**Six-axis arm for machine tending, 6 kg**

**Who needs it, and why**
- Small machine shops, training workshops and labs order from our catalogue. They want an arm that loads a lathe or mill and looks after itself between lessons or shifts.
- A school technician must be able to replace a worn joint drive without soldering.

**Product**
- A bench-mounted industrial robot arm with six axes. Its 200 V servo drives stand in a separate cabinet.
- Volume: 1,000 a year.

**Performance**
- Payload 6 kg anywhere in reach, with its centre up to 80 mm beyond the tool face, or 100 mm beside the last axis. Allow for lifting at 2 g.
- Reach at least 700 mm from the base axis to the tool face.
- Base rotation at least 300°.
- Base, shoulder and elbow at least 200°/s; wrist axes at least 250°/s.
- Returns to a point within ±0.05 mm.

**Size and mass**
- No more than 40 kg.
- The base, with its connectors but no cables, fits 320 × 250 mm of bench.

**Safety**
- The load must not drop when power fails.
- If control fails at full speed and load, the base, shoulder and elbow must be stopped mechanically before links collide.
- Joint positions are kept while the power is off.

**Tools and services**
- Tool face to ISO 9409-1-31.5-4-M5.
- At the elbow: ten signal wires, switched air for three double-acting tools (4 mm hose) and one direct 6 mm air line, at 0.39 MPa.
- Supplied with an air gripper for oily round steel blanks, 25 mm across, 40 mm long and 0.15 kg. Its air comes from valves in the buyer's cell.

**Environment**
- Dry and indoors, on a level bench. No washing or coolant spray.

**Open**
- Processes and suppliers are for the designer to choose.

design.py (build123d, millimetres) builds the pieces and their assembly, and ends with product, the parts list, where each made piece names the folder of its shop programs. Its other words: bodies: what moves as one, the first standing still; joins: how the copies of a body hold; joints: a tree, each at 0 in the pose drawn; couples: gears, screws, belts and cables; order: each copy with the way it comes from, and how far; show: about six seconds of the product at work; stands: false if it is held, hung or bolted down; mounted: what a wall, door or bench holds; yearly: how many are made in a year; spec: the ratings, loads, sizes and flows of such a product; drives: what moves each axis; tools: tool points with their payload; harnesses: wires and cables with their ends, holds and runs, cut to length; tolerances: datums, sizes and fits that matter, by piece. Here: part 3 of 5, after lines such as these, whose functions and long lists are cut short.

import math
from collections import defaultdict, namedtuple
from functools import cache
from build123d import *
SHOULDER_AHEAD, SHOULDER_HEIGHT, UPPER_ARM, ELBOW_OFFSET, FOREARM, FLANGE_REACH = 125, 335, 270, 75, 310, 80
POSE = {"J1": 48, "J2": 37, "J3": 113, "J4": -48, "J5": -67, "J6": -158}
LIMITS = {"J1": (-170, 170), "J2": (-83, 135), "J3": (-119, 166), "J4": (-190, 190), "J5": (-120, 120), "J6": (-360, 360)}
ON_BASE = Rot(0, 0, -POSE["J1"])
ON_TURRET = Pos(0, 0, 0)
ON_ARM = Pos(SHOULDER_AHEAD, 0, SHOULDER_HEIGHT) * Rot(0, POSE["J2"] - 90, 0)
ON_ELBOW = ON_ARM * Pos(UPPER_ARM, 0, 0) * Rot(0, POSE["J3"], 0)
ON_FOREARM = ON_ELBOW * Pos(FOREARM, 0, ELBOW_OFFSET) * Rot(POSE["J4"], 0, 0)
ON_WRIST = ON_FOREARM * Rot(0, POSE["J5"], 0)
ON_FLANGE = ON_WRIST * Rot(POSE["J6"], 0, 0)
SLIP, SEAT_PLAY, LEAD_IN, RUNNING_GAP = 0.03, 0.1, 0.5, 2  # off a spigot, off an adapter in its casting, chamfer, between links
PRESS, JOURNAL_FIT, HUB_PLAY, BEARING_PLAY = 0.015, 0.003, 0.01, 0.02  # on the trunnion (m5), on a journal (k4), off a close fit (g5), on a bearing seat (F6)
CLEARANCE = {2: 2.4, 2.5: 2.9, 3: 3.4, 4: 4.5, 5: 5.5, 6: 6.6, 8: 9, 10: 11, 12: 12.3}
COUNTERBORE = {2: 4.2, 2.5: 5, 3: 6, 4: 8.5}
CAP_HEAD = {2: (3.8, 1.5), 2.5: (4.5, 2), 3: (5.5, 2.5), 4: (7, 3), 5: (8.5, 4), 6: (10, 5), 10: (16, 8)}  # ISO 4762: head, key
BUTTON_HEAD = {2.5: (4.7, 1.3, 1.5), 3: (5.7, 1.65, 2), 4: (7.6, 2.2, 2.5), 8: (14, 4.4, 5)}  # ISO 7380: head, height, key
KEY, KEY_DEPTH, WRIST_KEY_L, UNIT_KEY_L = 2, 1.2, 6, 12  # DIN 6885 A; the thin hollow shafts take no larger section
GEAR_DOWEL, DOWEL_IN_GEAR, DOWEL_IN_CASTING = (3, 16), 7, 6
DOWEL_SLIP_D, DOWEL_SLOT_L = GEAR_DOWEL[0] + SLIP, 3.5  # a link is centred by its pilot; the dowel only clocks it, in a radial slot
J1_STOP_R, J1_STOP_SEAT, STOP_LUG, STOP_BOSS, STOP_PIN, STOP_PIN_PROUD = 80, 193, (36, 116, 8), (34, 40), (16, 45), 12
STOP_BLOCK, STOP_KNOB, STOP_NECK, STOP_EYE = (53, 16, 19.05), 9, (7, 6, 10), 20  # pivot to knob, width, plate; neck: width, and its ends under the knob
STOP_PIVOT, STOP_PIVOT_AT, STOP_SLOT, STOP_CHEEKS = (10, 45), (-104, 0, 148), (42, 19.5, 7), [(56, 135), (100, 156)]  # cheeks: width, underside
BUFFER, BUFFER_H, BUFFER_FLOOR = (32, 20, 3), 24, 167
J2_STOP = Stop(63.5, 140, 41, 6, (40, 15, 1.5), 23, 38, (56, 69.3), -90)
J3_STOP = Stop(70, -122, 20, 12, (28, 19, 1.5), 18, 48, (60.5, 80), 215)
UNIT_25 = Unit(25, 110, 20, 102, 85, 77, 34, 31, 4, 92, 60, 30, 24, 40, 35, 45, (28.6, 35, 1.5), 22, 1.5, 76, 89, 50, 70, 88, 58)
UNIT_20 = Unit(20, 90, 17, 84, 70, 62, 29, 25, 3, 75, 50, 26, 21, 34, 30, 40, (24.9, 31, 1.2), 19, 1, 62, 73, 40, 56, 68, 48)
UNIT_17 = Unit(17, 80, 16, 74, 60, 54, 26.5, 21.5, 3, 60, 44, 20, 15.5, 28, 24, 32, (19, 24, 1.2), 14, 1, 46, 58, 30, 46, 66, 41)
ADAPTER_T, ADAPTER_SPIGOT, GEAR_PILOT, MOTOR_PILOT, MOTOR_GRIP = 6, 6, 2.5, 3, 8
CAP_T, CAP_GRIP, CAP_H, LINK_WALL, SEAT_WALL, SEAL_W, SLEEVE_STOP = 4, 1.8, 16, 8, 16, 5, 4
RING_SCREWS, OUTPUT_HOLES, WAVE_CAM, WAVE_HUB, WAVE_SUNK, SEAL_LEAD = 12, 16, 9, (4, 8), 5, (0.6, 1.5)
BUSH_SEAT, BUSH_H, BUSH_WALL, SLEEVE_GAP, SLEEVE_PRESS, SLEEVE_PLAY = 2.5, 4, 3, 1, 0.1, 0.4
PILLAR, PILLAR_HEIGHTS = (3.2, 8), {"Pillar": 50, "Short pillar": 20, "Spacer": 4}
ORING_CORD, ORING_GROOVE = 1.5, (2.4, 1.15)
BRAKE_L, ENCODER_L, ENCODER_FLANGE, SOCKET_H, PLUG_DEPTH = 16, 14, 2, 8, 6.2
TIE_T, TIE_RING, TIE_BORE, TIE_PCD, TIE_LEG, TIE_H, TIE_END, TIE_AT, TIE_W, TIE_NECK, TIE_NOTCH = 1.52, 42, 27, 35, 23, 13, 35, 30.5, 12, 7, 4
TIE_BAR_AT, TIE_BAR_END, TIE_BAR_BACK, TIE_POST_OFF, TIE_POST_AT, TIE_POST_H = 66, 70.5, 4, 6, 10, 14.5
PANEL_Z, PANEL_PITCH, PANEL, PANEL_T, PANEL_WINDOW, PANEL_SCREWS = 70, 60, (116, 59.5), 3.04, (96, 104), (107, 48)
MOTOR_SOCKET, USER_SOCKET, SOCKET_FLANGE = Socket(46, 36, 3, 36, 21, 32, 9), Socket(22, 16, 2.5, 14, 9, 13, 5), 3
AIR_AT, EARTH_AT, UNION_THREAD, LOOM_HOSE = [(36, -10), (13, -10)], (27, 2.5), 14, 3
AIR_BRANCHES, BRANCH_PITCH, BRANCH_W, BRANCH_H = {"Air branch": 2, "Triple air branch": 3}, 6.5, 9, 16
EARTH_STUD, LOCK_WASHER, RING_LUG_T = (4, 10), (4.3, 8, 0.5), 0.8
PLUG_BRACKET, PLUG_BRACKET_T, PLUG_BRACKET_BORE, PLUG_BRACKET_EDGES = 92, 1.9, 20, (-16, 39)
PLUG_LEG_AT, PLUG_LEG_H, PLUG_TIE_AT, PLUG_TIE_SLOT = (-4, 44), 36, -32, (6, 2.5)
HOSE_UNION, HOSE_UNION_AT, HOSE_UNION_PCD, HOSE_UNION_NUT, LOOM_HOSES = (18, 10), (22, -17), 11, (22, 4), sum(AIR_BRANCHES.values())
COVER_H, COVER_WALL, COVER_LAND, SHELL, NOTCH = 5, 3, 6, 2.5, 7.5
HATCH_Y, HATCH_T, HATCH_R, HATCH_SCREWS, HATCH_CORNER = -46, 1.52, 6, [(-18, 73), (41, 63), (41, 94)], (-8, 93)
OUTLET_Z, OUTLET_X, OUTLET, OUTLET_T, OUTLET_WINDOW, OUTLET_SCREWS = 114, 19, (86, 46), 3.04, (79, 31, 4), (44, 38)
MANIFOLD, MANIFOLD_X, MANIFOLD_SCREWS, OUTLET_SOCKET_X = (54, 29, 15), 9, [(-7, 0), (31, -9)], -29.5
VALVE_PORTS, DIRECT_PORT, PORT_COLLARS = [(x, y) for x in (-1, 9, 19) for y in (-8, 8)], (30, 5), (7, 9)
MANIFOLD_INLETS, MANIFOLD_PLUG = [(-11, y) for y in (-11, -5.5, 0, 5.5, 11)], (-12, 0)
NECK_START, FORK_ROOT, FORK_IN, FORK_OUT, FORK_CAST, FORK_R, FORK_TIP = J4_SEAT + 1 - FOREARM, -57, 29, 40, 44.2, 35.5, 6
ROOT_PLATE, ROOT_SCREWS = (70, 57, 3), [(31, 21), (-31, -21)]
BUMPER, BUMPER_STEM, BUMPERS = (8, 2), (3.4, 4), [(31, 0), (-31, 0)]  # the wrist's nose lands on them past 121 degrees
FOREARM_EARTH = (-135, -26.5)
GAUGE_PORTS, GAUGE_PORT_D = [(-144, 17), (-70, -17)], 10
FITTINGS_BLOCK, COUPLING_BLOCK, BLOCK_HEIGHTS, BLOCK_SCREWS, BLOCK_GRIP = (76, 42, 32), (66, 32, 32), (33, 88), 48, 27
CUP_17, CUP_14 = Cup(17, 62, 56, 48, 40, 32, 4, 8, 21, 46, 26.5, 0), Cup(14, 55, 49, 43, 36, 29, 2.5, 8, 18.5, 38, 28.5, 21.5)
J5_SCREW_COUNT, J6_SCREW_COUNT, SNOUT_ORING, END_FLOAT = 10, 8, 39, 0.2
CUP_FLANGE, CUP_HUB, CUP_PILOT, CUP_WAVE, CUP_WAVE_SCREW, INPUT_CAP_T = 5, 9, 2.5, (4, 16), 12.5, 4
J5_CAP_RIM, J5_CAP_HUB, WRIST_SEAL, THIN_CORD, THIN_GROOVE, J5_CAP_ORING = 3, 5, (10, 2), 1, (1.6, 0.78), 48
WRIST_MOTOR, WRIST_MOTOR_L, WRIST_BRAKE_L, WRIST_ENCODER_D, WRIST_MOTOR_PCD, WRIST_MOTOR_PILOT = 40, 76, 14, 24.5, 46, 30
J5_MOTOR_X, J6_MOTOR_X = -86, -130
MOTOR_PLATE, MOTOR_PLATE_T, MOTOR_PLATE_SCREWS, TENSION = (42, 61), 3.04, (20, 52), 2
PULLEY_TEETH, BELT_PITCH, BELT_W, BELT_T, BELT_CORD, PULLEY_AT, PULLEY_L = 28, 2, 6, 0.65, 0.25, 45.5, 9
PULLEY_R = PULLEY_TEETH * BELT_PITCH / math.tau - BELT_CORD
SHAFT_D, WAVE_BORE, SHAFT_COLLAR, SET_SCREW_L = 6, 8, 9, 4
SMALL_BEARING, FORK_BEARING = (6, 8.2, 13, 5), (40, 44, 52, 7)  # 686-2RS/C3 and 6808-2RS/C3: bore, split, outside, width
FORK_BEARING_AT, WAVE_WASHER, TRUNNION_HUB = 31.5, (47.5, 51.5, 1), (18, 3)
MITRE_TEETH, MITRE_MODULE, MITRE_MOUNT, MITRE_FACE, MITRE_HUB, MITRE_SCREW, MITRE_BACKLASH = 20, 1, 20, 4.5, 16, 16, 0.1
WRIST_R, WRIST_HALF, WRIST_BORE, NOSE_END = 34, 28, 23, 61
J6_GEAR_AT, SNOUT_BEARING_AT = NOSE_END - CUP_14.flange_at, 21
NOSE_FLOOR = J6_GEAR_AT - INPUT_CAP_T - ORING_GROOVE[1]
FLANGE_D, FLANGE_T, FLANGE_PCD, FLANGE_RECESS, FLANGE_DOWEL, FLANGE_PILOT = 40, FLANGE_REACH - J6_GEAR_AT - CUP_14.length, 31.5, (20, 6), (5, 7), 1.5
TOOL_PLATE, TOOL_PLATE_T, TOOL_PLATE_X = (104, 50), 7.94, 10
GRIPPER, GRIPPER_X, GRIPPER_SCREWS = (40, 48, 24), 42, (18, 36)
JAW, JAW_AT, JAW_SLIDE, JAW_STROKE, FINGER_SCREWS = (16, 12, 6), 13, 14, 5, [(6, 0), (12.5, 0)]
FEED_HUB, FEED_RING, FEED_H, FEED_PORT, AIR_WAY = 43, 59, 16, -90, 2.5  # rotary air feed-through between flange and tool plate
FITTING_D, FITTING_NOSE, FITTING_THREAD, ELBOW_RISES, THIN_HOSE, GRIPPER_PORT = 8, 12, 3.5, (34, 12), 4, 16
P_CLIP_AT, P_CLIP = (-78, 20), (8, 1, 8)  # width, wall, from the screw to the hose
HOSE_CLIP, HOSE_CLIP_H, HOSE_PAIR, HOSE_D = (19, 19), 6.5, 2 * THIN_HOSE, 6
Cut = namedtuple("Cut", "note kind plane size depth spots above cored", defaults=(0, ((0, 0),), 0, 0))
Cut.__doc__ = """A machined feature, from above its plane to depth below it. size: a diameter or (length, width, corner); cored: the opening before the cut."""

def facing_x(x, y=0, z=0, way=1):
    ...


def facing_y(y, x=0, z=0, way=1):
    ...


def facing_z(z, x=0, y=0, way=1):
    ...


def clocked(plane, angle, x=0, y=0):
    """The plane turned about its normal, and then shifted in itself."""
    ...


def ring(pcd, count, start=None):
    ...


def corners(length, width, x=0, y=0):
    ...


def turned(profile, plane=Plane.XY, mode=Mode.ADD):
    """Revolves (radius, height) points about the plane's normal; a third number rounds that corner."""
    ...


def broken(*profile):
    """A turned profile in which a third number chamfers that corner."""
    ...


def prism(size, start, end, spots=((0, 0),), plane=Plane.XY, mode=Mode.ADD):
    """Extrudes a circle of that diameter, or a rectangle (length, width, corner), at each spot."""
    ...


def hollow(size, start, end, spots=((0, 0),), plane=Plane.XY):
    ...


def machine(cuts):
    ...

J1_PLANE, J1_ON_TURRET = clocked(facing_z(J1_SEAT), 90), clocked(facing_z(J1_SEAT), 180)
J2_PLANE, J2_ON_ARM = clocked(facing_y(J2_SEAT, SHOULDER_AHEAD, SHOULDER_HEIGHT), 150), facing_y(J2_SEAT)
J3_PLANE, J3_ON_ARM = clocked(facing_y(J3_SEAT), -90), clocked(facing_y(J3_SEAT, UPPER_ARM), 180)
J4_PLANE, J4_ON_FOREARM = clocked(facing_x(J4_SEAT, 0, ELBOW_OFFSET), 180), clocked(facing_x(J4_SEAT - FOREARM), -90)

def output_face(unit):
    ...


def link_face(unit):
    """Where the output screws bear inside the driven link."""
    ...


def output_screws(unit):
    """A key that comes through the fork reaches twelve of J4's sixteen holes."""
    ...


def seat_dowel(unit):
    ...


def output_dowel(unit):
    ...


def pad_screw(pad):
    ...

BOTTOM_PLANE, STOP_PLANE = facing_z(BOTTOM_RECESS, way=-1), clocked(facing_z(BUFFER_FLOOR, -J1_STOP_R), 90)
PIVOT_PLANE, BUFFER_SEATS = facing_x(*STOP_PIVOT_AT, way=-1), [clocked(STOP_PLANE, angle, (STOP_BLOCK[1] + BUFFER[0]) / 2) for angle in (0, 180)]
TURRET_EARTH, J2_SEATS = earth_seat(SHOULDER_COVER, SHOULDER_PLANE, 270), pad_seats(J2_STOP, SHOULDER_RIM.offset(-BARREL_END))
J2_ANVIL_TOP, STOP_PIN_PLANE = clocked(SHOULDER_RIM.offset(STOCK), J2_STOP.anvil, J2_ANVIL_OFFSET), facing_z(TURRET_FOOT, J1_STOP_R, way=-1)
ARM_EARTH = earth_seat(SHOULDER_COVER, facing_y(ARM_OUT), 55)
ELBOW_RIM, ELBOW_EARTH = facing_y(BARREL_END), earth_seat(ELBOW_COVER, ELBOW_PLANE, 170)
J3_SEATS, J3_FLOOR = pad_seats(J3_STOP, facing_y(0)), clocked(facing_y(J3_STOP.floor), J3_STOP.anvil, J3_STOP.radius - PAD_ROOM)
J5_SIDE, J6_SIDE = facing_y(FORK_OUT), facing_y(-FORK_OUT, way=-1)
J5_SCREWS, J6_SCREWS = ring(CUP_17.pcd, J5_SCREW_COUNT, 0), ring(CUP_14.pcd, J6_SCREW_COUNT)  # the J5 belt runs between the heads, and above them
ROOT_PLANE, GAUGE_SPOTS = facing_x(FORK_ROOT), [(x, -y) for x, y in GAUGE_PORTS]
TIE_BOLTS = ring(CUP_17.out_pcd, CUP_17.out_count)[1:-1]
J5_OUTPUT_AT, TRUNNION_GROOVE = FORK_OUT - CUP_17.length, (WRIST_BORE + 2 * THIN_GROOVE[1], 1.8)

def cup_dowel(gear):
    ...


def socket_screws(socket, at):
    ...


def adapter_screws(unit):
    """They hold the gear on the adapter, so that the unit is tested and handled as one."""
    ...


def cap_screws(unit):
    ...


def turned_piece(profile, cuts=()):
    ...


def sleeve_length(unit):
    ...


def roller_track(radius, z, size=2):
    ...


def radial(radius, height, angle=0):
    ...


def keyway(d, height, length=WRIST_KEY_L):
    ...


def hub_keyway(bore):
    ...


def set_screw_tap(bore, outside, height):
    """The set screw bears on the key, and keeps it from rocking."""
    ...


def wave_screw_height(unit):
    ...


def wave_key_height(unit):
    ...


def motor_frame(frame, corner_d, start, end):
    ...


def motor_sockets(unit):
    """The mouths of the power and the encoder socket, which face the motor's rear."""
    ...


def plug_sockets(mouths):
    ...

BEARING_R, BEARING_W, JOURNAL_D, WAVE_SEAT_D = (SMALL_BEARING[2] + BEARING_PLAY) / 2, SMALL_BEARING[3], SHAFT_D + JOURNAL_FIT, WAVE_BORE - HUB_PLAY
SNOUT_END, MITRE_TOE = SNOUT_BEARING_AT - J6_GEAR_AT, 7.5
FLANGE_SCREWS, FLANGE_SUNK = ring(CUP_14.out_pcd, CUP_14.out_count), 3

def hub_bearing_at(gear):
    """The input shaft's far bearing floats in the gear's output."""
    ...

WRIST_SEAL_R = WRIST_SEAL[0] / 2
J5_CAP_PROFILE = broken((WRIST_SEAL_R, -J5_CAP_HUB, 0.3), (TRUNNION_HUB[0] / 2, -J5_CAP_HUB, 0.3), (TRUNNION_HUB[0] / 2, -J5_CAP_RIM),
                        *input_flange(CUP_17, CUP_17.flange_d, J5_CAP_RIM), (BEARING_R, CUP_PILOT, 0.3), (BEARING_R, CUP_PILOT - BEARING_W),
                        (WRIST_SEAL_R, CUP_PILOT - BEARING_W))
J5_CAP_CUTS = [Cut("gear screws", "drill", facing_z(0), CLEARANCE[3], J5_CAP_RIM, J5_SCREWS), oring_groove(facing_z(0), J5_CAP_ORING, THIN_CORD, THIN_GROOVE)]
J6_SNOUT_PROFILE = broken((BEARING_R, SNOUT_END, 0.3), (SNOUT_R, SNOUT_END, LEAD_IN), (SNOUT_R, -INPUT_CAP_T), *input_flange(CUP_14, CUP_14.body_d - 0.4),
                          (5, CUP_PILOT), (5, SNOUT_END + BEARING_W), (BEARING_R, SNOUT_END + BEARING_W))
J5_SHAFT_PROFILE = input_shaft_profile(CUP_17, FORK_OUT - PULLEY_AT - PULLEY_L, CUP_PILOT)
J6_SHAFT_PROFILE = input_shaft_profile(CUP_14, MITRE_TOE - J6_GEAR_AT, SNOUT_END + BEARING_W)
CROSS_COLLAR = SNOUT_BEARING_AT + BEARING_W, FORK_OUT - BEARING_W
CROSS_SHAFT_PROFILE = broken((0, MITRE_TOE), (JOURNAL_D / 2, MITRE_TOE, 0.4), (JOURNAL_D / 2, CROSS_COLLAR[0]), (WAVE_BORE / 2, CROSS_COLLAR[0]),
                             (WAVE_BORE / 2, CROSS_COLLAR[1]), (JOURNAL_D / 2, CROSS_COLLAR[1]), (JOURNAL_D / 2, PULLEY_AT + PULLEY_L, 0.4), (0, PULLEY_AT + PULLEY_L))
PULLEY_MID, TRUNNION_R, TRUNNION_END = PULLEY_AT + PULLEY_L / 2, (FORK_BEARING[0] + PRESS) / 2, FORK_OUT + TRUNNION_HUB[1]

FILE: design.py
TRUNNION_PROFILE = broken((BEARING_R, SNOUT_BEARING_AT, 0.3), ((WRIST_BORE - SLIP) / 2, SNOUT_BEARING_AT, LEAD_IN), ((WRIST_BORE - SLIP) / 2, WRIST_HALF),
                          (TRUNNION_R, WRIST_HALF, LEAD_IN), (TRUNNION_R, FORK_BEARING_AT + FORK_BEARING[3]),
                          (FORK_BEARING[1] / 2 - 0.5, FORK_BEARING_AT + FORK_BEARING[3]), (FORK_BEARING[1] / 2 - 0.5, FORK_OUT, 0.3),
                          (TRUNNION_HUB[0] / 2, FORK_OUT), (TRUNNION_HUB[0] / 2, TRUNNION_END, 0.3), (WRIST_SEAL_R, TRUNNION_END, 0.3),
                          (WRIST_SEAL_R, FORK_OUT), (BEARING_R, FORK_OUT))
TRUNNION_CUTS = [Cut("tie bolts", "drill", facing_z(FORK_OUT), CLEARANCE[4], FORK_OUT - WRIST_HALF, TIE_BOLTS)]
TOOL_FLANGE_PROFILE = broken((6, -FLANGE_T), (CUP_14.out_d / 2, -FLANGE_T), (CUP_14.out_d / 2, -FLANGE_T - FLANGE_PILOT, 0.3),
                             (FLANGE_D / 2, -FLANGE_T - FLANGE_PILOT, 0.3), (FLANGE_D / 2, 0, LEAD_IN), (FLANGE_RECESS[0] / 2, 0, LEAD_IN),
                             (FLANGE_RECESS[0] / 2, -FLANGE_RECESS[1]), (6, -FLANGE_RECESS[1]))
TOOL_FLANGE_CUTS = [Cut("screws into the gear", "drill", Plane.XY, CLEARANCE[CUP_14.out_screw], FLANGE_T, FLANGE_SCREWS),
                    Cut("their heads", "spot", Plane.XY, COUNTERBORE[CUP_14.out_screw], FLANGE_SUNK, FLANGE_SCREWS),
                    Cut("slip fit for the dowel of the gear", "ream", Plane.XY, DOWEL_SLIP_D, FLANGE_T + 0.5, cup_dowel(CUP_14)),
                    Cut("tool screws", "tap", Plane.XY, 5, 8, ring(FLANGE_PCD, 4)),
                    Cut("dowel, H7", "ream", Plane.XY, *FLANGE_DOWEL, [(FLANGE_PCD / 2, 0)])]
J5_SHAFT_CUTS = [keyway(SHAFT_D, FORK_OUT - PULLEY_MID), keyway(WAVE_BORE, CUP_WAVE_SCREW)]
J6_SHAFT_CUTS = [keyway(SHAFT_D, MITRE_SCREW - J6_GEAR_AT), keyway(WAVE_BORE, CUP_WAVE_SCREW)]
CROSS_SHAFT_CUTS = [keyway(SHAFT_D, MITRE_SCREW), keyway(SHAFT_D, PULLEY_MID)]


def make_j5_bearing_cap():
    return turned_piece(J5_CAP_PROFILE, J5_CAP_CUTS)


def make_j6_bearing_snout():
    return turned_piece(J6_SNOUT_PROFILE)


def make_j5_input_shaft():
    return turned_piece(J5_SHAFT_PROFILE, J5_SHAFT_CUTS)


def make_j6_input_shaft():
    return turned_piece(J6_SHAFT_PROFILE, J6_SHAFT_CUTS)


def make_cross_shaft():
    return turned_piece(CROSS_SHAFT_PROFILE, CROSS_SHAFT_CUTS)


def make_trunnion():
    return turned_piece(TRUNNION_PROFILE, TRUNNION_CUTS)


def make_tool_flange():
    return turned_piece(TOOL_FLANGE_PROFILE, TOOL_FLANGE_CUTS)


def make_cup_gear_case(gear, screws):
    """Circular spline with the outer ring of the crossed-roller bearing."""
    r, body, split_r, hub = gear.flange_d / 2, (gear.body_d - SLIP) / 2, gear.out_d / 2 + 0.05, gear.length - CUP_HUB
    start, end, front = gear.flange_at, gear.flange_at + CUP_FLANGE, gear.length - 2
    outside = [(body, 0, LEAD_IN), (body, start), (r, start), (r, end, LEAD_IN)] if start else [(r, 0), (r, end), (body, end), (body, front, LEAD_IN)]
    profile = broken((gear.pilot_d / 2, 0, LEAD_IN), *outside, (split_r, front),
                     *roller_track(split_r, hub + 4.2)[::-1], (split_r, hub + 1.5), (gear.flex_r + 0.1, hub + 1.5),
                     (gear.flex_r + 0.1, CUP_PILOT + 0.3), (gear.pilot_d / 2, CUP_PILOT + 0.3))
    return turned_piece(profile, [Cut("", "drill", facing_z(end), CLEARANCE[3], CUP_FLANGE, screws)])


def cup_output_taps(gear):
    return [Cut("", "tap", facing_z(gear.length), gear.out_screw, CUP_HUB - 1, ring(gear.out_pcd, gear.out_count))]


def make_cup_gear_output(gear):
    """Cup-shaped flexspline with the inner ring of the crossed-roller bearing; its face is closed."""
    r, hub, cup = (gear.out_d - SLIP) / 2, gear.length - CUP_HUB, gear.flex_r
    seat, shoulder = SMALL_BEARING[2] / 2, gear.length - 1
    return turned_piece(broken((seat, hub, LEAD_IN), (cup - 0.8, hub), (cup - 0.8, 3), (cup, 3), (cup, hub + 1), (r, hub + 1), *roller_track(r, hub + 4.2),
                               (r, gear.length, LEAD_IN), (0, gear.length), (0, shoulder), (seat, shoulder)),
                        [*cup_output_taps(gear), Cut("", "drill", facing_z(gear.length), GEAR_DOWEL[0], DOWEL_IN_GEAR, cup_dowel(gear))])

CUP_WAVE_TAPS = [set_screw_tap(WAVE_BORE, WAVE_BORE + 2 * WAVE_HUB[0], CUP_WAVE_SCREW)]


def make_cup_wave_generator(gear):
    (start, end), bore, r = CUP_WAVE, WAVE_BORE / 2, gear.flex_r - 0.9
    hub = bore + WAVE_HUB[0]
    return turned_piece(broken((bore, start, 0.3), (r, start), (r, start + 5, LEAD_IN), (hub, start + 5), (hub, end), (bore, end)),
                        [*CUP_WAVE_TAPS, hub_keyway(WAVE_BORE)])


WRIST_MOTOR_TAPS = [Cut("", "tap", Plane.XY, 3, 7, ring(WRIST_MOTOR_PCD, 4))]
WRIST_BRAKE_END = ENCODER_L - WRIST_MOTOR_L
WRIST_SOCKETS = [facing_z(WRIST_BRAKE_END - SOCKET_H, x, way=-1) for x in (-16, 16)]


def make_wrist_stator():
    end = WRIST_BRAKE_END + WRIST_BRAKE_L
    with BuildPart() as stator:
        motor_frame(WRIST_MOTOR, WRIST_MOTOR_PCD + 7, end, 0)
        prism(WRIST_MOTOR_PILOT, 0, MOTOR_PILOT - 0.5)
        hollow(SHAFT_D + 0.1, end, MOTOR_PILOT)
        hollow(19, end + 6, -6)
        machine(WRIST_MOTOR_TAPS)
    return stator.part


def make_wrist_rotor():
    end = WRIST_BRAKE_END
    with BuildPart() as rotor:
        prism(SHAFT_D, end - 5, PULLEY_AT + PULLEY_L - FORK_OUT)
        chamfer(rotor.edges().sort_by(Axis.Z)[-1], 0.4)
        prism(18, end + WRIST_BRAKE_L + 6.2, -6.2)
        prism(WRIST_MOTOR - 10, end + 9, end + 11)
        prism(18, end - 4, end - 2)
        machine([keyway(SHAFT_D, PULLEY_MID - FORK_OUT)])
    return rotor.part


def make_wrist_brake():
    end = WRIST_BRAKE_END
    with BuildPart() as brake:
        motor_frame(WRIST_MOTOR, WRIST_MOTOR_PCD + 7, end, end + WRIST_BRAKE_L)
        hollow(SHAFT_D + 1, end, end + WRIST_BRAKE_L)
        hollow(WRIST_MOTOR - 8, end + 8.8, end + 11.2)
    return brake.part


def make_wrist_encoder():
    end = WRIST_BRAKE_END
    with BuildPart() as encoder:
        motor_frame(WRIST_MOTOR, WRIST_MOTOR_PCD, end - ENCODER_FLANGE, end)
        prism(WRIST_ENCODER_D, -WRIST_MOTOR_L, end)
        plug_sockets(WRIST_SOCKETS)
        hollow(20, end - 6, end)
    return encoder.part


PULLEY_TAPS, MITRE_TAPS = [set_screw_tap(SHAFT_D, 2 * PULLEY_R, PULLEY_L / 2)], [set_screw_tap(SHAFT_D, MITRE_HUB, MITRE_SCREW)]


def make_pulley():
    with BuildPart() as pulley:
        with BuildSketch():
            Circle(PULLEY_R)
            with PolarLocations(PULLEY_R - 0.15, PULLEY_TEETH):
                Circle(0.6, mode=Mode.SUBTRACT)
        extrude(amount=PULLEY_L)
        prism(2 * PULLEY_R + 3, 0, 1)
        prism(2 * PULLEY_R + 3, PULLEY_L - 1, PULLEY_L)
        hollow(SHAFT_D + HUB_PLAY, 0, PULLEY_L)
        machine([*PULLEY_TAPS, hub_keyway(SHAFT_D)])
    return pulley.part


def make_belt(centres):
    """The back of a toothed belt, from the wrist's axis to its motor; teeth left off"""
    with BuildPart() as belt:
        with BuildSketch():
            with Locations((-centres / 2, 0)):
                SlotCenterToCenter(centres, 2 * (PULLEY_R + BELT_T))
                SlotCenterToCenter(centres, 2 * PULLEY_R, mode=Mode.SUBTRACT)
        extrude(amount=BELT_W / 2, both=True)
    return belt.part


def make_mitre_gear():
    """Straight bevel gear with its apex at the origin."""
    pitch_r = MITRE_TEETH * MITRE_MODULE / 2
    toe = 1 - MITRE_FACE / (pitch_r * math.sqrt(2))
    heel = lambda height, share=1: (share * (pitch_r + height * MITRE_MODULE / math.sqrt(2)), share * (pitch_r - height * MITRE_MODULE / math.sqrt(2)))
    flank = [(-1.25, 0.42), (-0.6, 0.58), (0, 0.79), (0.5, 1.02), (1.3, 1.53)]  # height over the pitch cone, half of the gap
    gap = [(height, way * (half * MITRE_MODULE + MITRE_BACKLASH / 4)) for way in (1, -1) for height, half in flank[::way]]
    bore, hub = (SHAFT_D + HUB_PLAY) / 2, MITRE_HUB / 2
    with BuildPart() as gear:
        turned([(bore, heel(-1.4, toe)[1]), heel(-1.4, toe), heel(1, toe), heel(1), (hub, 2 * pitch_r - hub), (hub, MITRE_MOUNT), (bore, MITRE_MOUNT)])
        ends = [Wire.make_polygon([(heel(height, share)[0], share * across, heel(height, share)[1]) for height, across in gap]) for share in (toe - 0.02, 1.1)]
        with PolarLocations(0, MITRE_TEETH):
            add(Solid.make_loft(ends, ruled=True), mode=Mode.SUBTRACT)
        machine([*MITRE_TAPS, hub_keyway(SHAFT_D)])
    return gear.part


def make_inner_ring(bore, split_d, outside, width, ridge=0):
    return turned_piece(broken((bore / 2, 0, 0.3), (split_d / 2, 0), *roller_track(split_d / 2, width / 2, ridge), (split_d / 2, width), (bore / 2, width, 0.3)))


def make_outer_ring(bore, split_d, outside, width, ridge=0):
    r = split_d / 2 + 0.05
    return turned_piece(broken((r, 0), (outside / 2, 0, 0.3), (outside / 2, width, 0.3), (r, width), *roller_track(r, width / 2, ridge)[::-1]))


# ================================================================ sockets, valves, gripper and fasteners
MANIFOLD_TAPS = [Cut("", "tap", Plane.XY, 3, 6, MANIFOLD_SCREWS)]
MANIFOLD_REAR = facing_x(MANIFOLD_X - MANIFOLD[0] / 2, way=-1)
GRIPPER_TAPS = [Cut("", "tap", facing_x(-GRIPPER[0] / 2, GRIPPER_PORT, GRIPPER[2] / 2, -1), 5, 5)]
FEED_INLET, FEED_OUTLET = Cut("", "tap", radial(FEED_RING / 2 - 0.5, FEED_H / 2, FEED_PORT), 5, 5), Cut("", "tap", facing_z(FEED_H + TOOL_PLATE_T), 5, 5)
JAW_TAPS = [Cut("", "tap", facing_z(JAW[2] / 2), 3, JAW[2], FINGER_SCREWS)]


def socket_taps(socket):
    return [Cut("", "tap", Plane.XY, socket.screw, SOCKET_FLANGE, socket_screws(socket, (0, 0)))]


def make_socket(socket):
    """It mounts from behind its plate, with its wires already soldered on."""
    with BuildPart() as piece:
        prism((socket.flange, socket.flange, 3), -SOCKET_FLANGE, 0)
        prism(socket.shell_d, 0, socket.height)
        prism(socket.rear_d, -socket.rear, 0)
        hollow(socket.shell_d - 3, 4, socket.height)
        prism((2, 2), 4, socket.height, [(0, socket.shell_d / 2 - 2)])
        machine(socket_taps(socket))
    return piece.part


def hexagon(across_flats, start, end, mode=Mode.ADD):
    with BuildSketch(Plane.XY.offset(start)) as outline:
        RegularPolygon(across_flats / 2, 6, major_radius=False)
    extrude(outline.sketch, end - start, mode=mode)


def make_air_union():
    with BuildPart() as union:
        hexagon(14, 0, 5)
        prism(11, 5, 12)
        prism(12, -UNION_THREAD, 0)
        hollow(HOSE_D, 2, 12)
        hollow(HOSE_D, -UNION_THREAD, -4)
        hollow(HOSE_D - 1.5, -4, 2)
    return union.part


def make_hose_union():
    (d, length), ports = HOSE_UNION, ring(HOSE_UNION_PCD, LOOM_HOSES)
    with BuildPart() as union:
        hexagon(HOSE_UNION_NUT[0], 0, 3)
        prism(d, -length, length - 2)
        hollow(LOOM_HOSE - 1, -length, length, ports)
        for start in (-length, length - 8):
            hollow(LOOM_HOSE, start, start + 6, ports)
    return union.part


def make_nut(d, across_flats, height):
    with BuildPart() as nut:
        hexagon(across_flats, 0, height)
        hollow(d, 0, height)
    return nut.part


def make_valve_manifold():
    length, width, height = MANIFOLD
    with BuildPart() as manifold:
        prism((length, width, 3), -height, 0, [(MANIFOLD_X, 0)])
        for spots, collar, hose in zip((VALVE_PORTS, [DIRECT_PORT]), PORT_COLLARS, (THIN_HOSE, HOSE_D)):
            prism(collar, 0, OUTLET_T + 1, spots)
            hollow(hose, -9, OUTLET_T + 1, spots)
        hollow(LOOM_HOSE, -6, 0, MANIFOLD_INLETS, MANIFOLD_REAR)
        hollow((0.6, width), -height, 1 - height, [(x - 5, 0) for x, _ in VALVE_PORTS[::2] + [DIRECT_PORT]])
        machine(MANIFOLD_TAPS)
    return manifold.part


def make_air_block(size, rails):
    """A row of push-in fittings in one body."""
    length, width, depth = size
    with BuildPart() as block:
        prism((length, width, 2 if rails else 9), 0, depth)
        if rails:
            hollow((length, width - 10), depth - 3, depth)
        else:
            fillet(block.faces().sort_by(Axis.Z)[-1].edges(), 6)
        for way in (1, -1):
            end = facing_x(way * length / 2, 0, depth / 2, way)
            prism(9, -2, 3, corners(14, 14), end)
            hollow(THIN_HOSE, -6, 3, corners(14, 14), end)
        hollow(3, -length, 0, corners(14, 14), end)
        hollow(CLEARANCE[3], 0, depth, ring(BLOCK_SCREWS, 2, 0))
        hollow(COUNTERBORE[3], BLOCK_GRIP, depth, ring(BLOCK_SCREWS, 2, 0))
    return block.part


def make_gripper_body():
    length, width, height = GRIPPER
    with BuildPart() as body:
        prism((length, width, 2), 0, height)
        hollow(CLEARANCE[3], 0, height, corners(*GRIPPER_SCREWS))
        end, slots, travel = facing_x(length / 2, 0, height / 2), [(0, JAW_AT - JAW_STROKE / 2), (0, JAW_STROKE / 2 - JAW_AT)], JAW_SLIDE + JAW_STROKE
        hollow((JAW[1] / 2 + 0.1, travel), -3, 0, slots, end)
        hollow((JAW[1] + 0.1, travel), -7.05, -2.95, slots, end)
        hollow((JAW[1] + 0.1, 2 * JAW_AT + 1), -10.1, -6.9, plane=end)
        machine(GRIPPER_TAPS)
    return body.part


def make_gripper_jaw():
    """z is the way the jaw opens; its T-shaped foot and its rack run in the body."""
    length, width, thickness = JAW
    with BuildPart() as jaw:
        prism((length, width), -thickness / 2, thickness / 2, [(length / 2 + 0.1, 0)])
        prism((4, width / 2), -JAW_SLIDE / 2, JAW_SLIDE / 2, [(-1.5, 0)])
        prism((4, width), -JAW_SLIDE / 2, JAW_SLIDE / 2, [(-5, 0)])
        prism((3, 5), -JAW_AT - 3, 0, [(-8.5, 2.7)])
        machine(JAW_TAPS)
    return jaw.part


def make_feed_hub():
    """Its two 20 h7 spigots and its dowel hole carry the location of ISO 9409-1-31.5-4-M5 on to the tool plate."""
    r, spigot, top = FEED_HUB / 2, (FLANGE_RECESS[0] - HUB_PLAY) / 2, FEED_H + TOOL_PLATE_T
    with BuildPart() as hub:
        turned(broken((0, 1 - FLANGE_RECESS[1]), (spigot, 1 - FLANGE_RECESS[1], LEAD_IN), (spigot, 0), (r, 0, 0.3), *roller_track(r, 3.5, 1),
                      *roller_track(r, FEED_H - 3.5, 1), (r, FEED_H, 0.3), (spigot, FEED_H), (spigot, top, LEAD_IN), (0, top)))
        hollow(CLEARANCE[5], 0, FEED_H, ring(FLANGE_PCD, 4))
        for start in (0, FEED_H - FLANGE_DOWEL[1]):
            hollow(FLANGE_DOWEL[0], start, start + FLANGE_DOWEL[1] + 0.5, [(FLANGE_PCD / 2, 0)])
        hollow(AIR_WAY + 0.5, FEED_H / 2 - 2, top)
        hollow(AIR_WAY, 0, r + 1, plane=radial(0, FEED_H / 2, 180))
        machine([FEED_OUTLET])
    return hub.part


def make_feed_ring():
    """It stands still with the wrist case: its torque fork straddles the head of a screw of the J6 gear."""
    r, bore, middle = FEED_RING / 2, FEED_HUB / 2 + 0.05, FEED_H / 2
    fork, end = clocked(Plane.XY, FEED_PORT + 180 / J6_SCREW_COUNT, CUP_14.pcd / 2 + 1), NOSE_END + CUP_FLANGE + 0.5 - FLANGE_REACH
    with BuildPart() as feed:
        turned(broken((bore, 1), (r, 1, LEAD_IN), (r, FEED_H - 1, LEAD_IN), (bore, FEED_H - 1), *roller_track(bore, FEED_H - 3.5, 1)[::-1], (bore, middle + 2),
                      (bore + AIR_WAY, middle + 2), (bore + AIR_WAY, middle - 2), (bore, middle - 2), *roller_track(bore, 3.5, 1)[::-1]))
        prism((6, 11, 1), end, 2, plane=fork)
        hollow((8, CAP_HEAD[3][0] + 0.05), end, end + 3, plane=fork)
        hollow(FITTING_D + 3, 0, 1, plane=FEED_INLET.plane)
        hollow(AIR_WAY, -6, 0, plane=FEED_INLET.plane)
        machine([FEED_INLET])
    return feed.part


def make_push_in_fitting(rise=0):
    """M5 fitting for a 4 mm hose: straight, or an elbow whose mouth points along x at that height."""
    with BuildPart() as fitting:
        prism(5, -FITTING_THREAD, 0)
        hexagon(FITTING_D + 1, 0, 4)
        prism(FITTING_D + 0.5, 4, rise + 5 if rise else FITTING_NOSE)
        if rise:
            prism(FITTING_D, 0, FITTING_NOSE, plane=facing_x(0, 0, rise))
            hollow(AIR_WAY, 0, FITTING_NOSE, plane=facing_x(0, 0, rise))
        hollow(AIR_WAY + 0.2, -FITTING_THREAD, rise + 2 if rise else FITTING_NOSE)
    return fitting.part


def branch_ports(count):
    return [((k - (count - 1) / 2) * BRANCH_PITCH, 0) for k in range(count)]


def make_air_branch(count):
    """Its stem plugs into a 6 mm union, and it takes two or three 3 mm hoses."""
    row = (count - 1) * BRANCH_PITCH
    with BuildPart() as branch:
        prism((row + BRANCH_W, BRANCH_W, BRANCH_W / 2), 0, BRANCH_H)
        prism(HOSE_D, 4 - UNION_THREAD, 0)
        hollow(HOSE_D - 2, -UNION_THREAD, 3)
        hollow((row + 5, 5, 2.5), 2, 5)
        hollow(LOOM_HOSE, 4, BRANCH_H, branch_ports(count))
    return branch.part


def make_p_clip():
    width, wall, reach = P_CLIP
    eye = facing_y(0, reach, THIN_HOSE / 2 + wall + 0.5)
    with BuildPart() as clip:
        prism((reach + width / 2 + 1, width, 1), 0, 2 * wall, [((reach - width / 2) / 2, 0)])
        prism(THIN_HOSE + 2 * wall, -width / 2, width / 2, plane=eye)
        hollow(THIN_HOSE, -width / 2, width / 2, plane=eye)
        hollow(CLEARANCE[4], 0, 2 * wall)
    return clip.part


def make_hose_clip():
    with BuildPart() as clip:
        prism((*HOSE_CLIP, 2), 0, 1.5)
        prism(HOSE_PAIR + 3, -3, 3, plane=facing_x(0, 0, HOSE_CLIP_H))
        hollow(HOSE_PAIR, -3, 3, plane=facing_x(0, 0, HOSE_CLIP_H))
    return clip.part


def make_blanking_plug():
    r = GAUGE_PORT_D / 2
    return turned_piece([(0, -5), (r - 0.4, -5), (r + 0.3, -3), (r - 0.2, -3), (r + 0.3, -1), (r, -1), (r, 0), (r + 2, 0), (r + 2, 1.5, 1), (0, 1.5)])


def make_cap_screw(d, length):
    head, key = CAP_HEAD[d]
    with BuildPart() as screw:
        turned(broken((0, -length), (d / 2, -length, 0.12 * d), (d / 2, 0), (head / 2, 0), (head / 2, d, 0.09 * d), (0, d)))
        hexagon(key, 0.45 * d, d, Mode.SUBTRACT)
    return screw.part


def make_button_screw(d, length):
    head, height, key = BUTTON_HEAD[d]
    with BuildPart() as screw:
        with BuildSketch(Plane.XZ):
            with BuildLine():
                crown = RadiusArc((head / 2, 0.15 * height), (0.62 * key, height), -0.6 * head)
                Polyline(crown @ 1, (0, height), (0, -length), (0.38 * d, -length), (d / 2, 0.12 * d - length), (d / 2, 0), (head / 2, 0), crown @ 0)
            make_face()
        revolve()
        hexagon(key, 0.4 * height, height, Mode.SUBTRACT)
    return screw.part


def make_set_screw():
    with BuildPart() as screw:
        turned(broken((0, -SET_SCREW_L), (1.5, -SET_SCREW_L, 0.36), (1.5, 0), (0, 0)))
        hexagon(1.5, -1.5, 0, Mode.SUBTRACT)
    return screw.part


def make_dowel(d, length):
    return turned_piece(broken((0, 0), (d / 2, 0, 0.4), (d / 2, length, 0.4), (0, length)))


# ================================================================ layout, in the order of assembly
PLACES, BODIES, ORDER, JOINS, JOINTS, COUPLES, DRIVES = defaultdict(list), defaultdict(list, base=[]), [], [], [], [], []
FLIP = Rot(180, 0, 0)
TIES, EARTHS, MOTOR_MOUTHS, WRIST_GEARS = {}, {}, {}, {"J5": CUP_17, "J6": CUP_14}
# Every screw of the joints, stops and wrist drive goes in with thread locker, and every keyed hub with retaining compound; neither is listed


def point(place, x=0, y=0, z=0):
    return list((place * Pos(x, y, z)).position)


def heading(place, x=0, y=0, z=1):
    return list((place * Pos(x, y, z)).position - place.position)


def fit(piece, body, place):
    PLACES[piece].append(place)
    BODIES[body].append(copy := f"{piece}-{len(PLACES[piece])}")
    return copy


def bring(steps, copies, place, travel=40, way=1):
    """The copies come in along z of the place."""
    steps.append({"put": copies, "from": heading(place, z=way), "travel": travel})
    return copies


def put(steps, piece, body, place, travel=40, way=1):
    return bring(steps, [fit(piece, body, place)], place, travel, way)[0]


def put_all(steps, piece, body, place, spots, height=0, travel=14, way=1):
    return bring(steps, [fit(piece, body, place * Pos(x, y, height)) for x, y in spots], place, travel, way)


def put_group(steps, name, group, place, travel, way=1):
    steps.append({"group": name, "steps": group})
    bring(steps, [f"@{name}"], place, travel, way)


def put_bearing(steps, name, place, way, shaft, housing):
    """shaft and housing: (body, copy). Only the inner ring is pressed; the outer one slides into its seat, and is bonded there or, without a copy, floats."""
    inner, outer = (fit(f"{name} {which} ring", body, place) for which, (body, _) in (("inner", shaft), ("outer", housing)))
    JOINS.extend([[inner, shaft[1], "press"]] + [[outer, housing[1], "glue"]] * bool(housing[1]))
    bring(steps, [inner, outer], place, 30, way)


def put_on_shaft(steps, piece, shaft, place, screw_height, d=SHAFT_D, way=1, key=None):
    """Key, hub and set screw. shaft: (body, copy); key: its height and length, unless it is the short one under the screw."""
    (body, copy), (height, length) = shaft, key or (screw_height, WRIST_KEY_L)
    JOINS.append([put(steps, f"Key {KEY}x{KEY}x{length}", body, place * keyway(d, height).plane.location, 10), copy, "press"])
    wheel = put(steps, piece, body, place, 40, way)
    put(steps, "Set screw M3x4", body, place * keyway(d, screw_height).plane.offset(KEY + SET_SCREW_L).location, 10)
    return wheel


def put_dowel(steps, body, place, spots, depth, seat):
    JOINS.append([*put_all(steps, "Gear dowel", body, place, spots, -depth, 30), seat, "press"])


def put_earth(body, seat):
    """The lug of the earth lead lies between washer and head."""
    put(ORDER, "Earth lock washer", body, seat)
    EARTHS[body] = put(ORDER, "Button screw M4x8", body, seat * Pos(0, 0, LOCK_WASHER[2] + RING_LUG_T)), seat


def hinge(name, on, moves, place):
    span = {"range": [limit - POSE[name] for limit in LIMITS[name]]} if name in LIMITS else {}
    JOINTS.append({"name": name, "type": "hinge", "on": on, "moves": moves, "at": point(place), "axis": heading(place), **span})


# watts at 3000 rpm, gear ratio, the gear's rated and peak N m, degrees a second, the motor's brake in N m
# The load's centre lies at most 80 beyond the flange, or 100 beside J6; weight and 6 kg there ask 85, 42, 10, 10 and 6 N m of J2 to J6.
# Rated is the gear's life rating at 2000 rpm; the size 25 gears bear a mean of 140 N m, and 258 N m of tilt, to which the ramps at full reach are set.
RATINGS = {"J1": (400, 100, 87, 204, 260, 0), "J2": (400, 120, 87, 217, 240, 2.2), "J3": (200, 100, 52, 107, 300, 1.3),
           "J4": (100, 80, 29, 56, 300, 0.4), "J5": (80, 80, 15, 29, 300, 0.32), "J6": (80, 50, 7, 23, 480, 0.32)}
EFFICIENCY, WRIST_EFFICIENCY, OVERLOAD = 0.75, 0.7, 3


def drive(name, stator, rotor, efficiency=EFFICIENCY, **more):
    watts, ratio, rated, peak, speed, brake = RATINGS[name]
    torque = watts / (3000 * math.tau / 60) * ratio * efficiency
    DRIVES.append({"joint": name, "by": [stator, rotor], "rated": round(min(torque, rated), 1), "peak": round(min(OVERLOAD * torque, peak), 1),
                   "speed": speed, "brake": brake > 0, **more})


def joint_unit(name, unit, housing, link, seat, driven):
    """Builds a unit on the bench, closed and screwed together; it is fitted and exchanged whole.
    seat: its place on the body that holds the motor; driven: the same place on the other body."""
    steps, rotor, size, (_, ratio, *_, brake) = [], f"{name} rotor", unit.size, RATINGS[name]
    motor, gear, cap_at = seat * Pos(0, 0, -ADAPTER_SPIGOT), seat * Pos(0, 0, ADAPTER_T), driven * Pos(0, 0, output_face(unit))
    adapter = put(steps, f"Adapter {size}", housing, seat)
    inner_seal = put(steps, f"Input seal {size}", housing, gear * Pos(0, 0, GEAR_PILOT - SEAL_W))
    parts = [("stator", housing), ("rotor", rotor), ("encoder", housing)] + [("brake", housing)] * (brake > 0)
    stator, shaft, encoder, *_ = bring(steps, [fit(f"{name} motor {part}", body, motor) for part, body in parts], seat, 70, -1)
    put_all(steps, "Sealing screw M4x16", housing, motor, ring(unit.motor_pcd, 4), MOTOR_GRIP, 60)
    wave = put_on_shaft(steps, f"{name} wave generator", (rotor, shaft), gear, wave_screw_height(unit), unit.shaft_d, key=(wave_key_height(unit), UNIT_KEY_L))
    JOINS.append([put(steps, f"Circlip {size}", rotor, gear * Pos(0, 0, unit.length - WAVE_SUNK)), shaft, "snap"])
    put(steps, f"O-ring {size}", housing, gear * Pos(0, 0, -ORING_GROOVE[1] / 2), 60)
    flexspline, spline = bring(steps, [fit(f"{name} flexspline", housing, gear), fit(f"{name} circular spline", link, driven * Pos(0, 0, ADAPTER_T))], seat, 60)
    length = next(length for length in (25, 22, 20) if length < unit.ring_h + ADAPTER_T)
    put_all(steps, f"Cap screw M3x{length}", housing, gear, adapter_screws(unit), unit.ring_h, 40)
    put_dowel(steps, link, cap_at, output_dowel(unit), DOWEL_IN_GEAR, spline)
    bench = []
    cap = put(bench, f"Seal cap {size}", link, cap_at)
    outer_seal = put(bench, f"Lip seal {size}", link, cap_at * Pos(0, 0, SEAL_W - GEAR_PILOT) * FLIP)
    sleeve = put(bench, f"Cable sleeve {size}", link, cap_at * Pos(0, 0, CAP_H - SLEEVE_STOP - sleeve_length(unit)), way=-1)
    bush = put(bench, f"Cable bush {size}", link, cap_at * Pos(0, 0, CAP_H - BUSH_SEAT))
    put(bench, f"Cap O-ring {size}", link, cap_at * Pos(0, 0, ORING_GROOVE[1] / 2), 150, -1)
    put_group(steps, f"{name} cap", bench, seat, 170)
    put_all(steps, "Cap screw M2x6", link, cap_at, cap_screws(unit), CAP_GRIP, 25)
    rear_bush = put(steps, f"Cable bush {size}", housing, motor * Pos(0, 0, BUSH_SEAT - unit.motor_l) * FLIP)
    JOINS.extend([[inner_seal, adapter, "press"], [outer_seal, cap, "press"], [sleeve, cap, "press"], [bush, cap, "glue"], [rear_bush, encoder, "glue"]])
    hinge(rotor, housing, rotor, seat)
    way, moved = (-1, flexspline) if name == "J3" else (1, spline)  # the J3 motor rides on the link that it moves
    COUPLES.append({"follows": rotor, "drive": name, "ratio": way * (ratio + 1), "between": [wave, moved], "unit": True})
    drive(name, stator, shaft)
    MOTOR_MOUTHS[name] = [motor * mouth.location for mouth in motor_sockets(unit)]
    return steps


# At J1 to J3 the harness is tied on the axis, to posts whose pillars lengthen the stretch that twists.
PILLARS = {"J1 motor": "Pillar", "J1 output": "Pillar", "J2 motor": "Spacer", "J2 output": "Spacer", "J3 motor": "Short pillar", "J3 output": "Pillar"}
TIE_BARS, BAR_PATH = {"J2 motor": "shoulder tie", "J2 output": "lower arm tie", "J3 output": "upper arm tie"}, [(0, 0, 3), (-30.5, 0, 0), (0, 0, 60)]
BUNDLE, WRIST_BUNDLE = 11.5, 5


def put_along(steps, copies, place, path):
    steps.append({"put": copies, "path": [heading(place, *move) for move in path]})
    return copies[0]


def put_plug_bracket(steps, place):
    bench = []
    bracket = put(bench, "Plug bracket", "turret", place)
    put(bench, "Hose union", "turret", place * Pos(*HOSE_UNION_AT, PLUG_BRACKET_T))
    put(bench, "Hose union nut", "turret", place * Pos(*HOSE_UNION_AT) * FLIP)
    put_group(steps, "plug bracket", bench, place, 90)
    TIES["plug tie"] = bracket, place * facing_x(PLUG_LEG_AT[0], PLUG_LEG_AT[1] - BUNDLE / 2, PLUG_TIE_AT).location


def tie_bracket(steps, name, body, place, path=()):
    """Stacks what holds the harness at one mouth of a sleeve, on two screws."""
    height, spots = 0, ring(TIE_PCD, 2)
    if name in TIE_BARS:
        TIES[TIE_BARS[name]] = put_along(steps, [fit("Tie bar", body, place)], place, BAR_PATH), place * facing_x(TIE_BAR_AT, 0, TIE_T + BUNDLE / 2).location
        height += TIE_T
    if pillar := PILLARS.get(name):
        put_all(steps, pillar, body, place, spots, height, 110)
        height += PILLAR_HEIGHTS[pillar]
        if name == "J1 output":
            put_plug_bracket(steps, place * Pos(0, 0, height))
            height += PLUG_BRACKET_T
        TIES[name] = put(steps, "Tie post", body, place * Pos(0, 0, height), 60), place * Pos(0, 0, height + TIE_POST_AT)
    else:
        TIES[name] = put_along(steps, [fit("Tie bracket", body, place)], place, path), place * facing_x(TIE_AT, 0, TIE_H + WRIST_BUNDLE / 2).location
    length = next(length for length in (6, 12, 25, 55, 60) if length > height + TIE_T + 3)
    put_all(steps, f"Cap screw M3x{length}", body, place, spots, height + TIE_T, length + 8)


def seat_unit(steps, name, unit, casting, housing, link, seat, driven, bracket_path=()):
    put_dowel(steps, housing, seat, seat_dowel(unit), DOWEL_IN_CASTING, casting)
    put_group(steps, f"{name} unit", joint_unit(name, unit, housing, link, seat, driven), seat, 140)
    put_all(steps, "Cap screw M4x35" if unit.screw == 4 else "Cap screw M3x30", housing, seat, ring(unit.ring_pcd, RING_SCREWS), ADAPTER_T + unit.ring_h, 70)
    tie_bracket(steps, f"{name} motor", housing, seat * Pos(0, 0, -ADAPTER_SPIGOT - unit.motor_l) * FLIP, bracket_path)


def bolt_output(name, unit, link, driven, bracket_path=()):
    put_all(ORDER, f"Cap screw M{unit.screw}x20", link, driven, output_screws(unit), link_face(unit), 250)
    tie_bracket(ORDER, f"{name} output", link, driven * Pos(0, 0, output_face(unit) + CAP_H), bracket_path)


def put_pads(steps, piece, body, frame, seats, pad, height):
    for seat in seats:
        put(steps, piece, body, frame * seat.location)
        put_all(steps, "Button screw M3x25" if height < 20 else "Button screw M3x30", body, frame * seat.location, pad_screw(pad), height, 40)


def put_socket(steps, piece, socket, body, plate, at, thickness=PANEL_T):
    copy = put(steps, piece, body, plate * Pos(*at), way=-1)
    put_all(steps, "Cap screw M3x6" if socket.screw == 3 else "Button screw M2.5x6", body, plate, socket_screws(socket, at), thickness)
    return copy


def close(piece, body, place, spots, grip=SHELL, screw="Cap screw M3x8"):
    put(ORDER, piece, body, place)
    put_all(ORDER, screw, body, place, spots, grip)


# ---- base and J1
put(ORDER, "Base", "base", ON_BASE)
J1_FIXED, J1_DRIVEN = ON_BASE * J1_PLANE.location, ON_TURRET * J1_ON_TURRET.location
seat_unit(ORDER, "J1", UNIT_25, "Base-1", "base", "turret", J1_FIXED, J1_DRIVEN)
AT_PIVOT, IN_STOP_SLOT = ON_BASE * PIVOT_PLANE.location, ON_BASE * STOP_PLANE.offset(STOP_PIVOT_AT[2] - BUFFER_FLOOR).location
bring(ORDER, [fit("Stop block", "base", IN_STOP_SLOT * Pos(0, STOP_BLOCK[2] / 2) * Rot(90, 0, 0))], IN_STOP_SLOT, 80)
JOINS.append([put(ORDER, "Stop pivot", "base", AT_PIVOT * Pos(0, 0, -STOP_PIVOT[1]), 100), "Base-1", "press"])
put_pads(ORDER, "Stop buffer", "base", ON_BASE, BUFFER_SEATS, BUFFER, BUFFER_H)

# ---- turret and J2
bench = []
put(bench, "Turret", "turret", ON_TURRET)
JOINS.append([put(bench, "J1 stop pin", "turret", ON_TURRET * STOP_PIN_PLANE.offset(STOP_PIN_PROUD - STOP_PIN[1]).location), "Turret-1", "glue"])
put_pads(bench, "J2 stop pad", "turret", ON_TURRET, J2_SEATS, J2_STOP.pad, J2_STOP.height)
put_group(ORDER, "turret", bench, ON_TURRET, 80)
bolt_output("J1", UNIT_25, "turret", J1_DRIVEN)
J2_FIXED, J2_DRIVEN = ON_TURRET * J2_PLANE.location, ON_ARM * J2_ON_ARM.location
seat_unit(ORDER, "J2", UNIT_25, "Turret-1", "turret", "upper arm", J2_FIXED, J2_DRIVEN)

# ---- upper arm, and the elbow housing with J3 and J4
bring(ORDER, [fit("Upper arm", "upper arm", ON_ARM)], J2_DRIVEN, 80)
bolt_output("J2", UNIT_25, "upper arm", J2_DRIVEN)
J3_FIXED, J3_DRIVEN = ON_ELBOW * J3_PLANE.location, ON_ARM * J3_ON_ARM.location
J4_FIXED, J4_DRIVEN = ON_ELBOW * J4_PLANE.location, ON_FOREARM * J4_ON_FOREARM.location
bench = []
housing = put(bench, "Elbow housing", "elbow", ON_ELBOW)
put_pads(bench, "J3 stop pad", "elbow", ON_ELBOW, J3_SEATS, J3_STOP.pad, J3_STOP.height)
seat_unit(bench, "J3", UNIT_20, housing, "elbow", "upper arm", J3_FIXED, J3_DRIVEN)
seat_unit(bench, "J4", UNIT_17, housing, "elbow", "forearm", J4_FIXED, J4_DRIVEN, [(0, 0, 20)])
put_group(ORDER, "elbow", bench, J3_FIXED, 80, -1)
bolt_output("J3", UNIT_20, "upper arm", J3_DRIVEN)

# ---- forearm
bring(ORDER, [fit("Forearm", "forearm", ON_FOREARM)], J4_DRIVEN, 80)
bolt_output("J4", UNIT_17, "forearm", J4_DRIVEN, [(0, 0, 20), (90, 0, 0)])
close("Root plate", "forearm", ON_FOREARM * ROOT_PLANE.location, ROOT_SCREWS, HATCH_T, "Button screw M3x6")

JOINS += [[bumper, "Forearm-1", "press"] for bumper in put_all(ORDER, "J5 bumper", "forearm", ON_FOREARM * ROOT_PLANE.location, BUMPERS, HATCH_T)]
for body, seat in (("turret", ON_TURRET * TURRET_EARTH.location), ("upper arm", ON_ARM * ARM_EARTH.location), ("elbow", ON_ELBOW * ELBOW_EARTH.location),
                   ("forearm", ON_FOREARM * J5_SIDE.location * Pos(*FOREARM_EARTH) * Rot(0, 0, 60))):
    put_earth(body, seat)


def cup_gear(steps, name, case, output, place, driven, turn=0):
    """The input shaft takes its wave generator and far bearing, and the gear is slid over them. Returns the shaft's body and copy."""
    body, on_shaft = f"{name} input", place * Rot(0, 0, turn)
    shaft = body, put(steps, f"{name} input shaft", body, on_shaft)
    wave = put_on_shaft(steps, f"{name} wave generator", shaft, on_shaft, CUP_WAVE_SCREW, WAVE_BORE)
    put_bearing(steps, "Bearing 686", place * Pos(0, 0, hub_bearing_at(WRIST_GEARS[name])), 1, shaft, (output, None))
    _, flexspline = bring(steps, [fit(f"{name} circular spline", case, place), fit(f"{name} flexspline", output, driven)], place)
    put_dowel(steps, output, driven * Pos(0, 0, WRIST_GEARS[name].length), cup_dowel(WRIST_GEARS[name]), DOWEL_IN_GEAR, flexspline)
    hinge(body, case, body, place)
    COUPLES.append({"follows": body, "drive": name, "ratio": RATINGS[name][1] * (1 if name == "J5" else -1), "between": [wave, flexspline], "unit": True})
    return shaft


# ---- J6 gear and flange in the wrist case
AT_J6, J6_DRIVEN = ON_WRIST * facing_x(J6_GEAR_AT).location, ON_FLANGE * facing_x(J6_GEAR_AT).location
AT_TOOL = ON_FLANGE * facing_x(FLANGE_REACH).location
bench, wrist = [], []
shaft = cup_gear(bench, "J6", "wrist", "flange", AT_J6, J6_DRIVEN, half_tooth := 180 / MITRE_TEETH)
put(bench, "J6 bearing snout", "wrist", AT_J6, 60, -1)
put_bearing(bench, "Bearing 686", AT_J6 * Pos(0, 0, SNOUT_END), -1, shaft, ("wrist", "J6 bearing snout-1"))
put(bench, "Shim", "J6 input", AT_J6 * Pos(0, 0, MITRE_MOUNT - J6_GEAR_AT), way=-1)
put_on_shaft(bench, "Mitre gear", shaft, AT_J6 * Pos(0, 0, -J6_GEAR_AT) * Rot(0, 0, half_tooth), MITRE_SCREW, way=-1)
put(wrist, "Wrist case", "wrist", ON_WRIST)
put(wrist, "Snout O-ring", "wrist", ON_WRIST * facing_x(NOSE_FLOOR + ORING_GROOVE[1] / 2).location)  # seals the nose, and presses the snout on the gear
put_group(wrist, "J6 gear", bench, AT_J6, 70)
put_all(wrist, "Cap screw M3x12", "wrist", AT_J6, J6_SCREWS, CUP_14.flange_at + CUP_FLANGE, 40)
put(wrist, "Tool flange", "flange", AT_TOOL)
put_all(wrist, "Cap screw M2.5x16", "flange", AT_TOOL, FLANGE_SCREWS, -FLANGE_SUNK, 30)
put_group(ORDER, "wrist", wrist, J4_DRIVEN, 90)

# ---- J5 gear through one cheek, and the trunnion with the J6 cross shaft through the other
AT_J5, J5_DRIVEN, bench = ON_FOREARM * J5_SIDE.reverse().location, ON_WRIST * J5_SIDE.reverse().location, []
shaft = cup_gear(bench, "J5", "forearm", "wrist", AT_J5, J5_DRIVEN)
put_bearing(bench, "Bearing 686", AT_J5 * Pos(0, 0, CUP_PILOT - BEARING_W), -1, shaft, ("forearm", "J5 bearing cap-1"))
cap = []  # the wrist's shaft seals go on over a fitting sleeve, before the keys are in
put(cap, "J5 bearing cap", "forearm", AT_J5)
put(cap, "J5 cap O-ring", "forearm", AT_J5 * Pos(0, 0, -THIN_GROOVE[1] / 2))
put_group(bench, "J5 cap", cap, AT_J5, 40, -1)
JOINS.append([put(bench, "Wrist seal", "forearm", AT_J5 * Pos(0, 0, 0.2 - J5_CAP_HUB), way=-1), "J5 bearing cap-1", "press"])
J5_PULLEY = put_on_shaft(bench, "Pulley", shaft, ON_FOREARM * facing_y(PULLEY_AT).location, PULLEY_L / 2)
put_group(ORDER, "J5 gear", bench, AT_J5, 50, -1)
put_all(ORDER, "Cap screw M3x14", "forearm", ON_FOREARM * J5_SIDE.location, J5_SCREWS, J5_CAP_RIM, 30)
AT_CROSS, bench, spindle = ON_WRIST * facing_y(0, way=-1).location, [], []
shaft = "cross shaft", put(spindle, "Cross shaft", "cross shaft", AT_CROSS)
trunnion = "wrist", put(bench, "Trunnion", "wrist", AT_CROSS)
put_bearing(spindle, "Bearing 686", AT_CROSS * Pos(0, 0, SNOUT_BEARING_AT), -1, shaft, ("wrist", None))
put_bearing(spindle, "Bearing 686", AT_CROSS * Pos(0, 0, CROSS_COLLAR[1]), 1, shaft, trunnion)
put_bearing(bench, "Fork bearing", AT_CROSS * Pos(0, 0, FORK_BEARING_AT), -1, trunnion, ("forearm", None))
put_group(bench, "cross shaft", spindle, AT_CROSS, 50, -1)
JOINS.append([put(bench, "Wrist seal", "wrist", AT_CROSS * Pos(0, 0, TRUNNION_END - 0.3) * FLIP, way=-1), "Trunnion-1", "press"])
put(bench, "Trunnion O-ring", "wrist", AT_CROSS * Pos(0, 0, WRIST_HALF - (TRUNNION_GROOVE[1] + LEAD_IN) / 2), way=-1)
put(bench, "Shim", "cross shaft", AT_CROSS * Pos(0, 0, MITRE_MOUNT), way=-1)
put_on_shaft(bench, "Mitre gear", shaft, AT_CROSS, MITRE_SCREW, way=-1)
J6_PULLEY = put_on_shaft(bench, "Pulley", shaft, AT_CROSS * Pos(0, 0, PULLEY_AT), PULLEY_L / 2)
put(ORDER, "Wave washer", "forearm", AT_CROSS * Pos(0, 0, FORK_BEARING_AT - WAVE_WASHER[2]))
put_group(ORDER, "trunnion", bench, AT_CROSS, 50)
put_all(ORDER, "Cap screw M4x60", "wrist", AT_CROSS, TIE_BOLTS, FORK_OUT, 85)
hinge("cross shaft", "wrist", "cross shaft", AT_CROSS)
COUPLES.append({"follows": "cross shaft", "drive": "J6 input", "ratio": -1, "between": ["Mitre gear-2", "Mitre gear-1"]})

# ---- wrist motors and belts
# A belt is listed as wound in place: it is slipped over its pulleys with the motor slid forward
for name, side, x, shaft, wheel, more in (("J5", J5_SIDE, J5_MOTOR_X, "J5 input", J5_PULLEY, {}), ("J6", J6_SIDE, J6_MOTOR_X, "cross shaft", J6_PULLEY, {"with": "J5"})):
    place, rotor, bench = ON_FOREARM * side.location * Pos(x, 0), f"{name} rotor", []
    motor = bring(bench, [fit(f"Wrist motor {part}", rotor if part == "rotor" else "forearm", place) for part in ("stator", "rotor", "brake", "encoder")], place)
    put(bench, "Motor plate", "forearm", place)
    put_all(bench, "Cap screw M3x8", "forearm", place, ring(WRIST_MOTOR_PCD, 4), MOTOR_PLATE_T)
    pulley = put_on_shaft(bench, "Pulley", (rotor, motor[1]), place * Pos(0, 0, PULLEY_AT - FORK_OUT), PULLEY_L / 2)
    put_group(ORDER, f"{name} motor", bench, place, 90)
    ORDER.append({"put": [belt := fit(f"{name} belt", "forearm", ON_FOREARM * side.location * Pos(0, 0, PULLEY_MID - FORK_OUT))], "in_place": "wound"})
    put_all(ORDER, "Cap screw M3x8", "forearm", place, corners(*MOTOR_PLATE_SCREWS), MOTOR_PLATE_T)
    hinge(rotor, "forearm", rotor, place)
    COUPLES.append({"follows": rotor, "drive": shaft, "between": [pulley, wheel], "belt": belt})
    drive(name, *motor[:2], WRIST_EFFICIENCY, **more)
    MOTOR_MOUTHS[name] = [place * mouth.location for mouth in WRIST_SOCKETS]
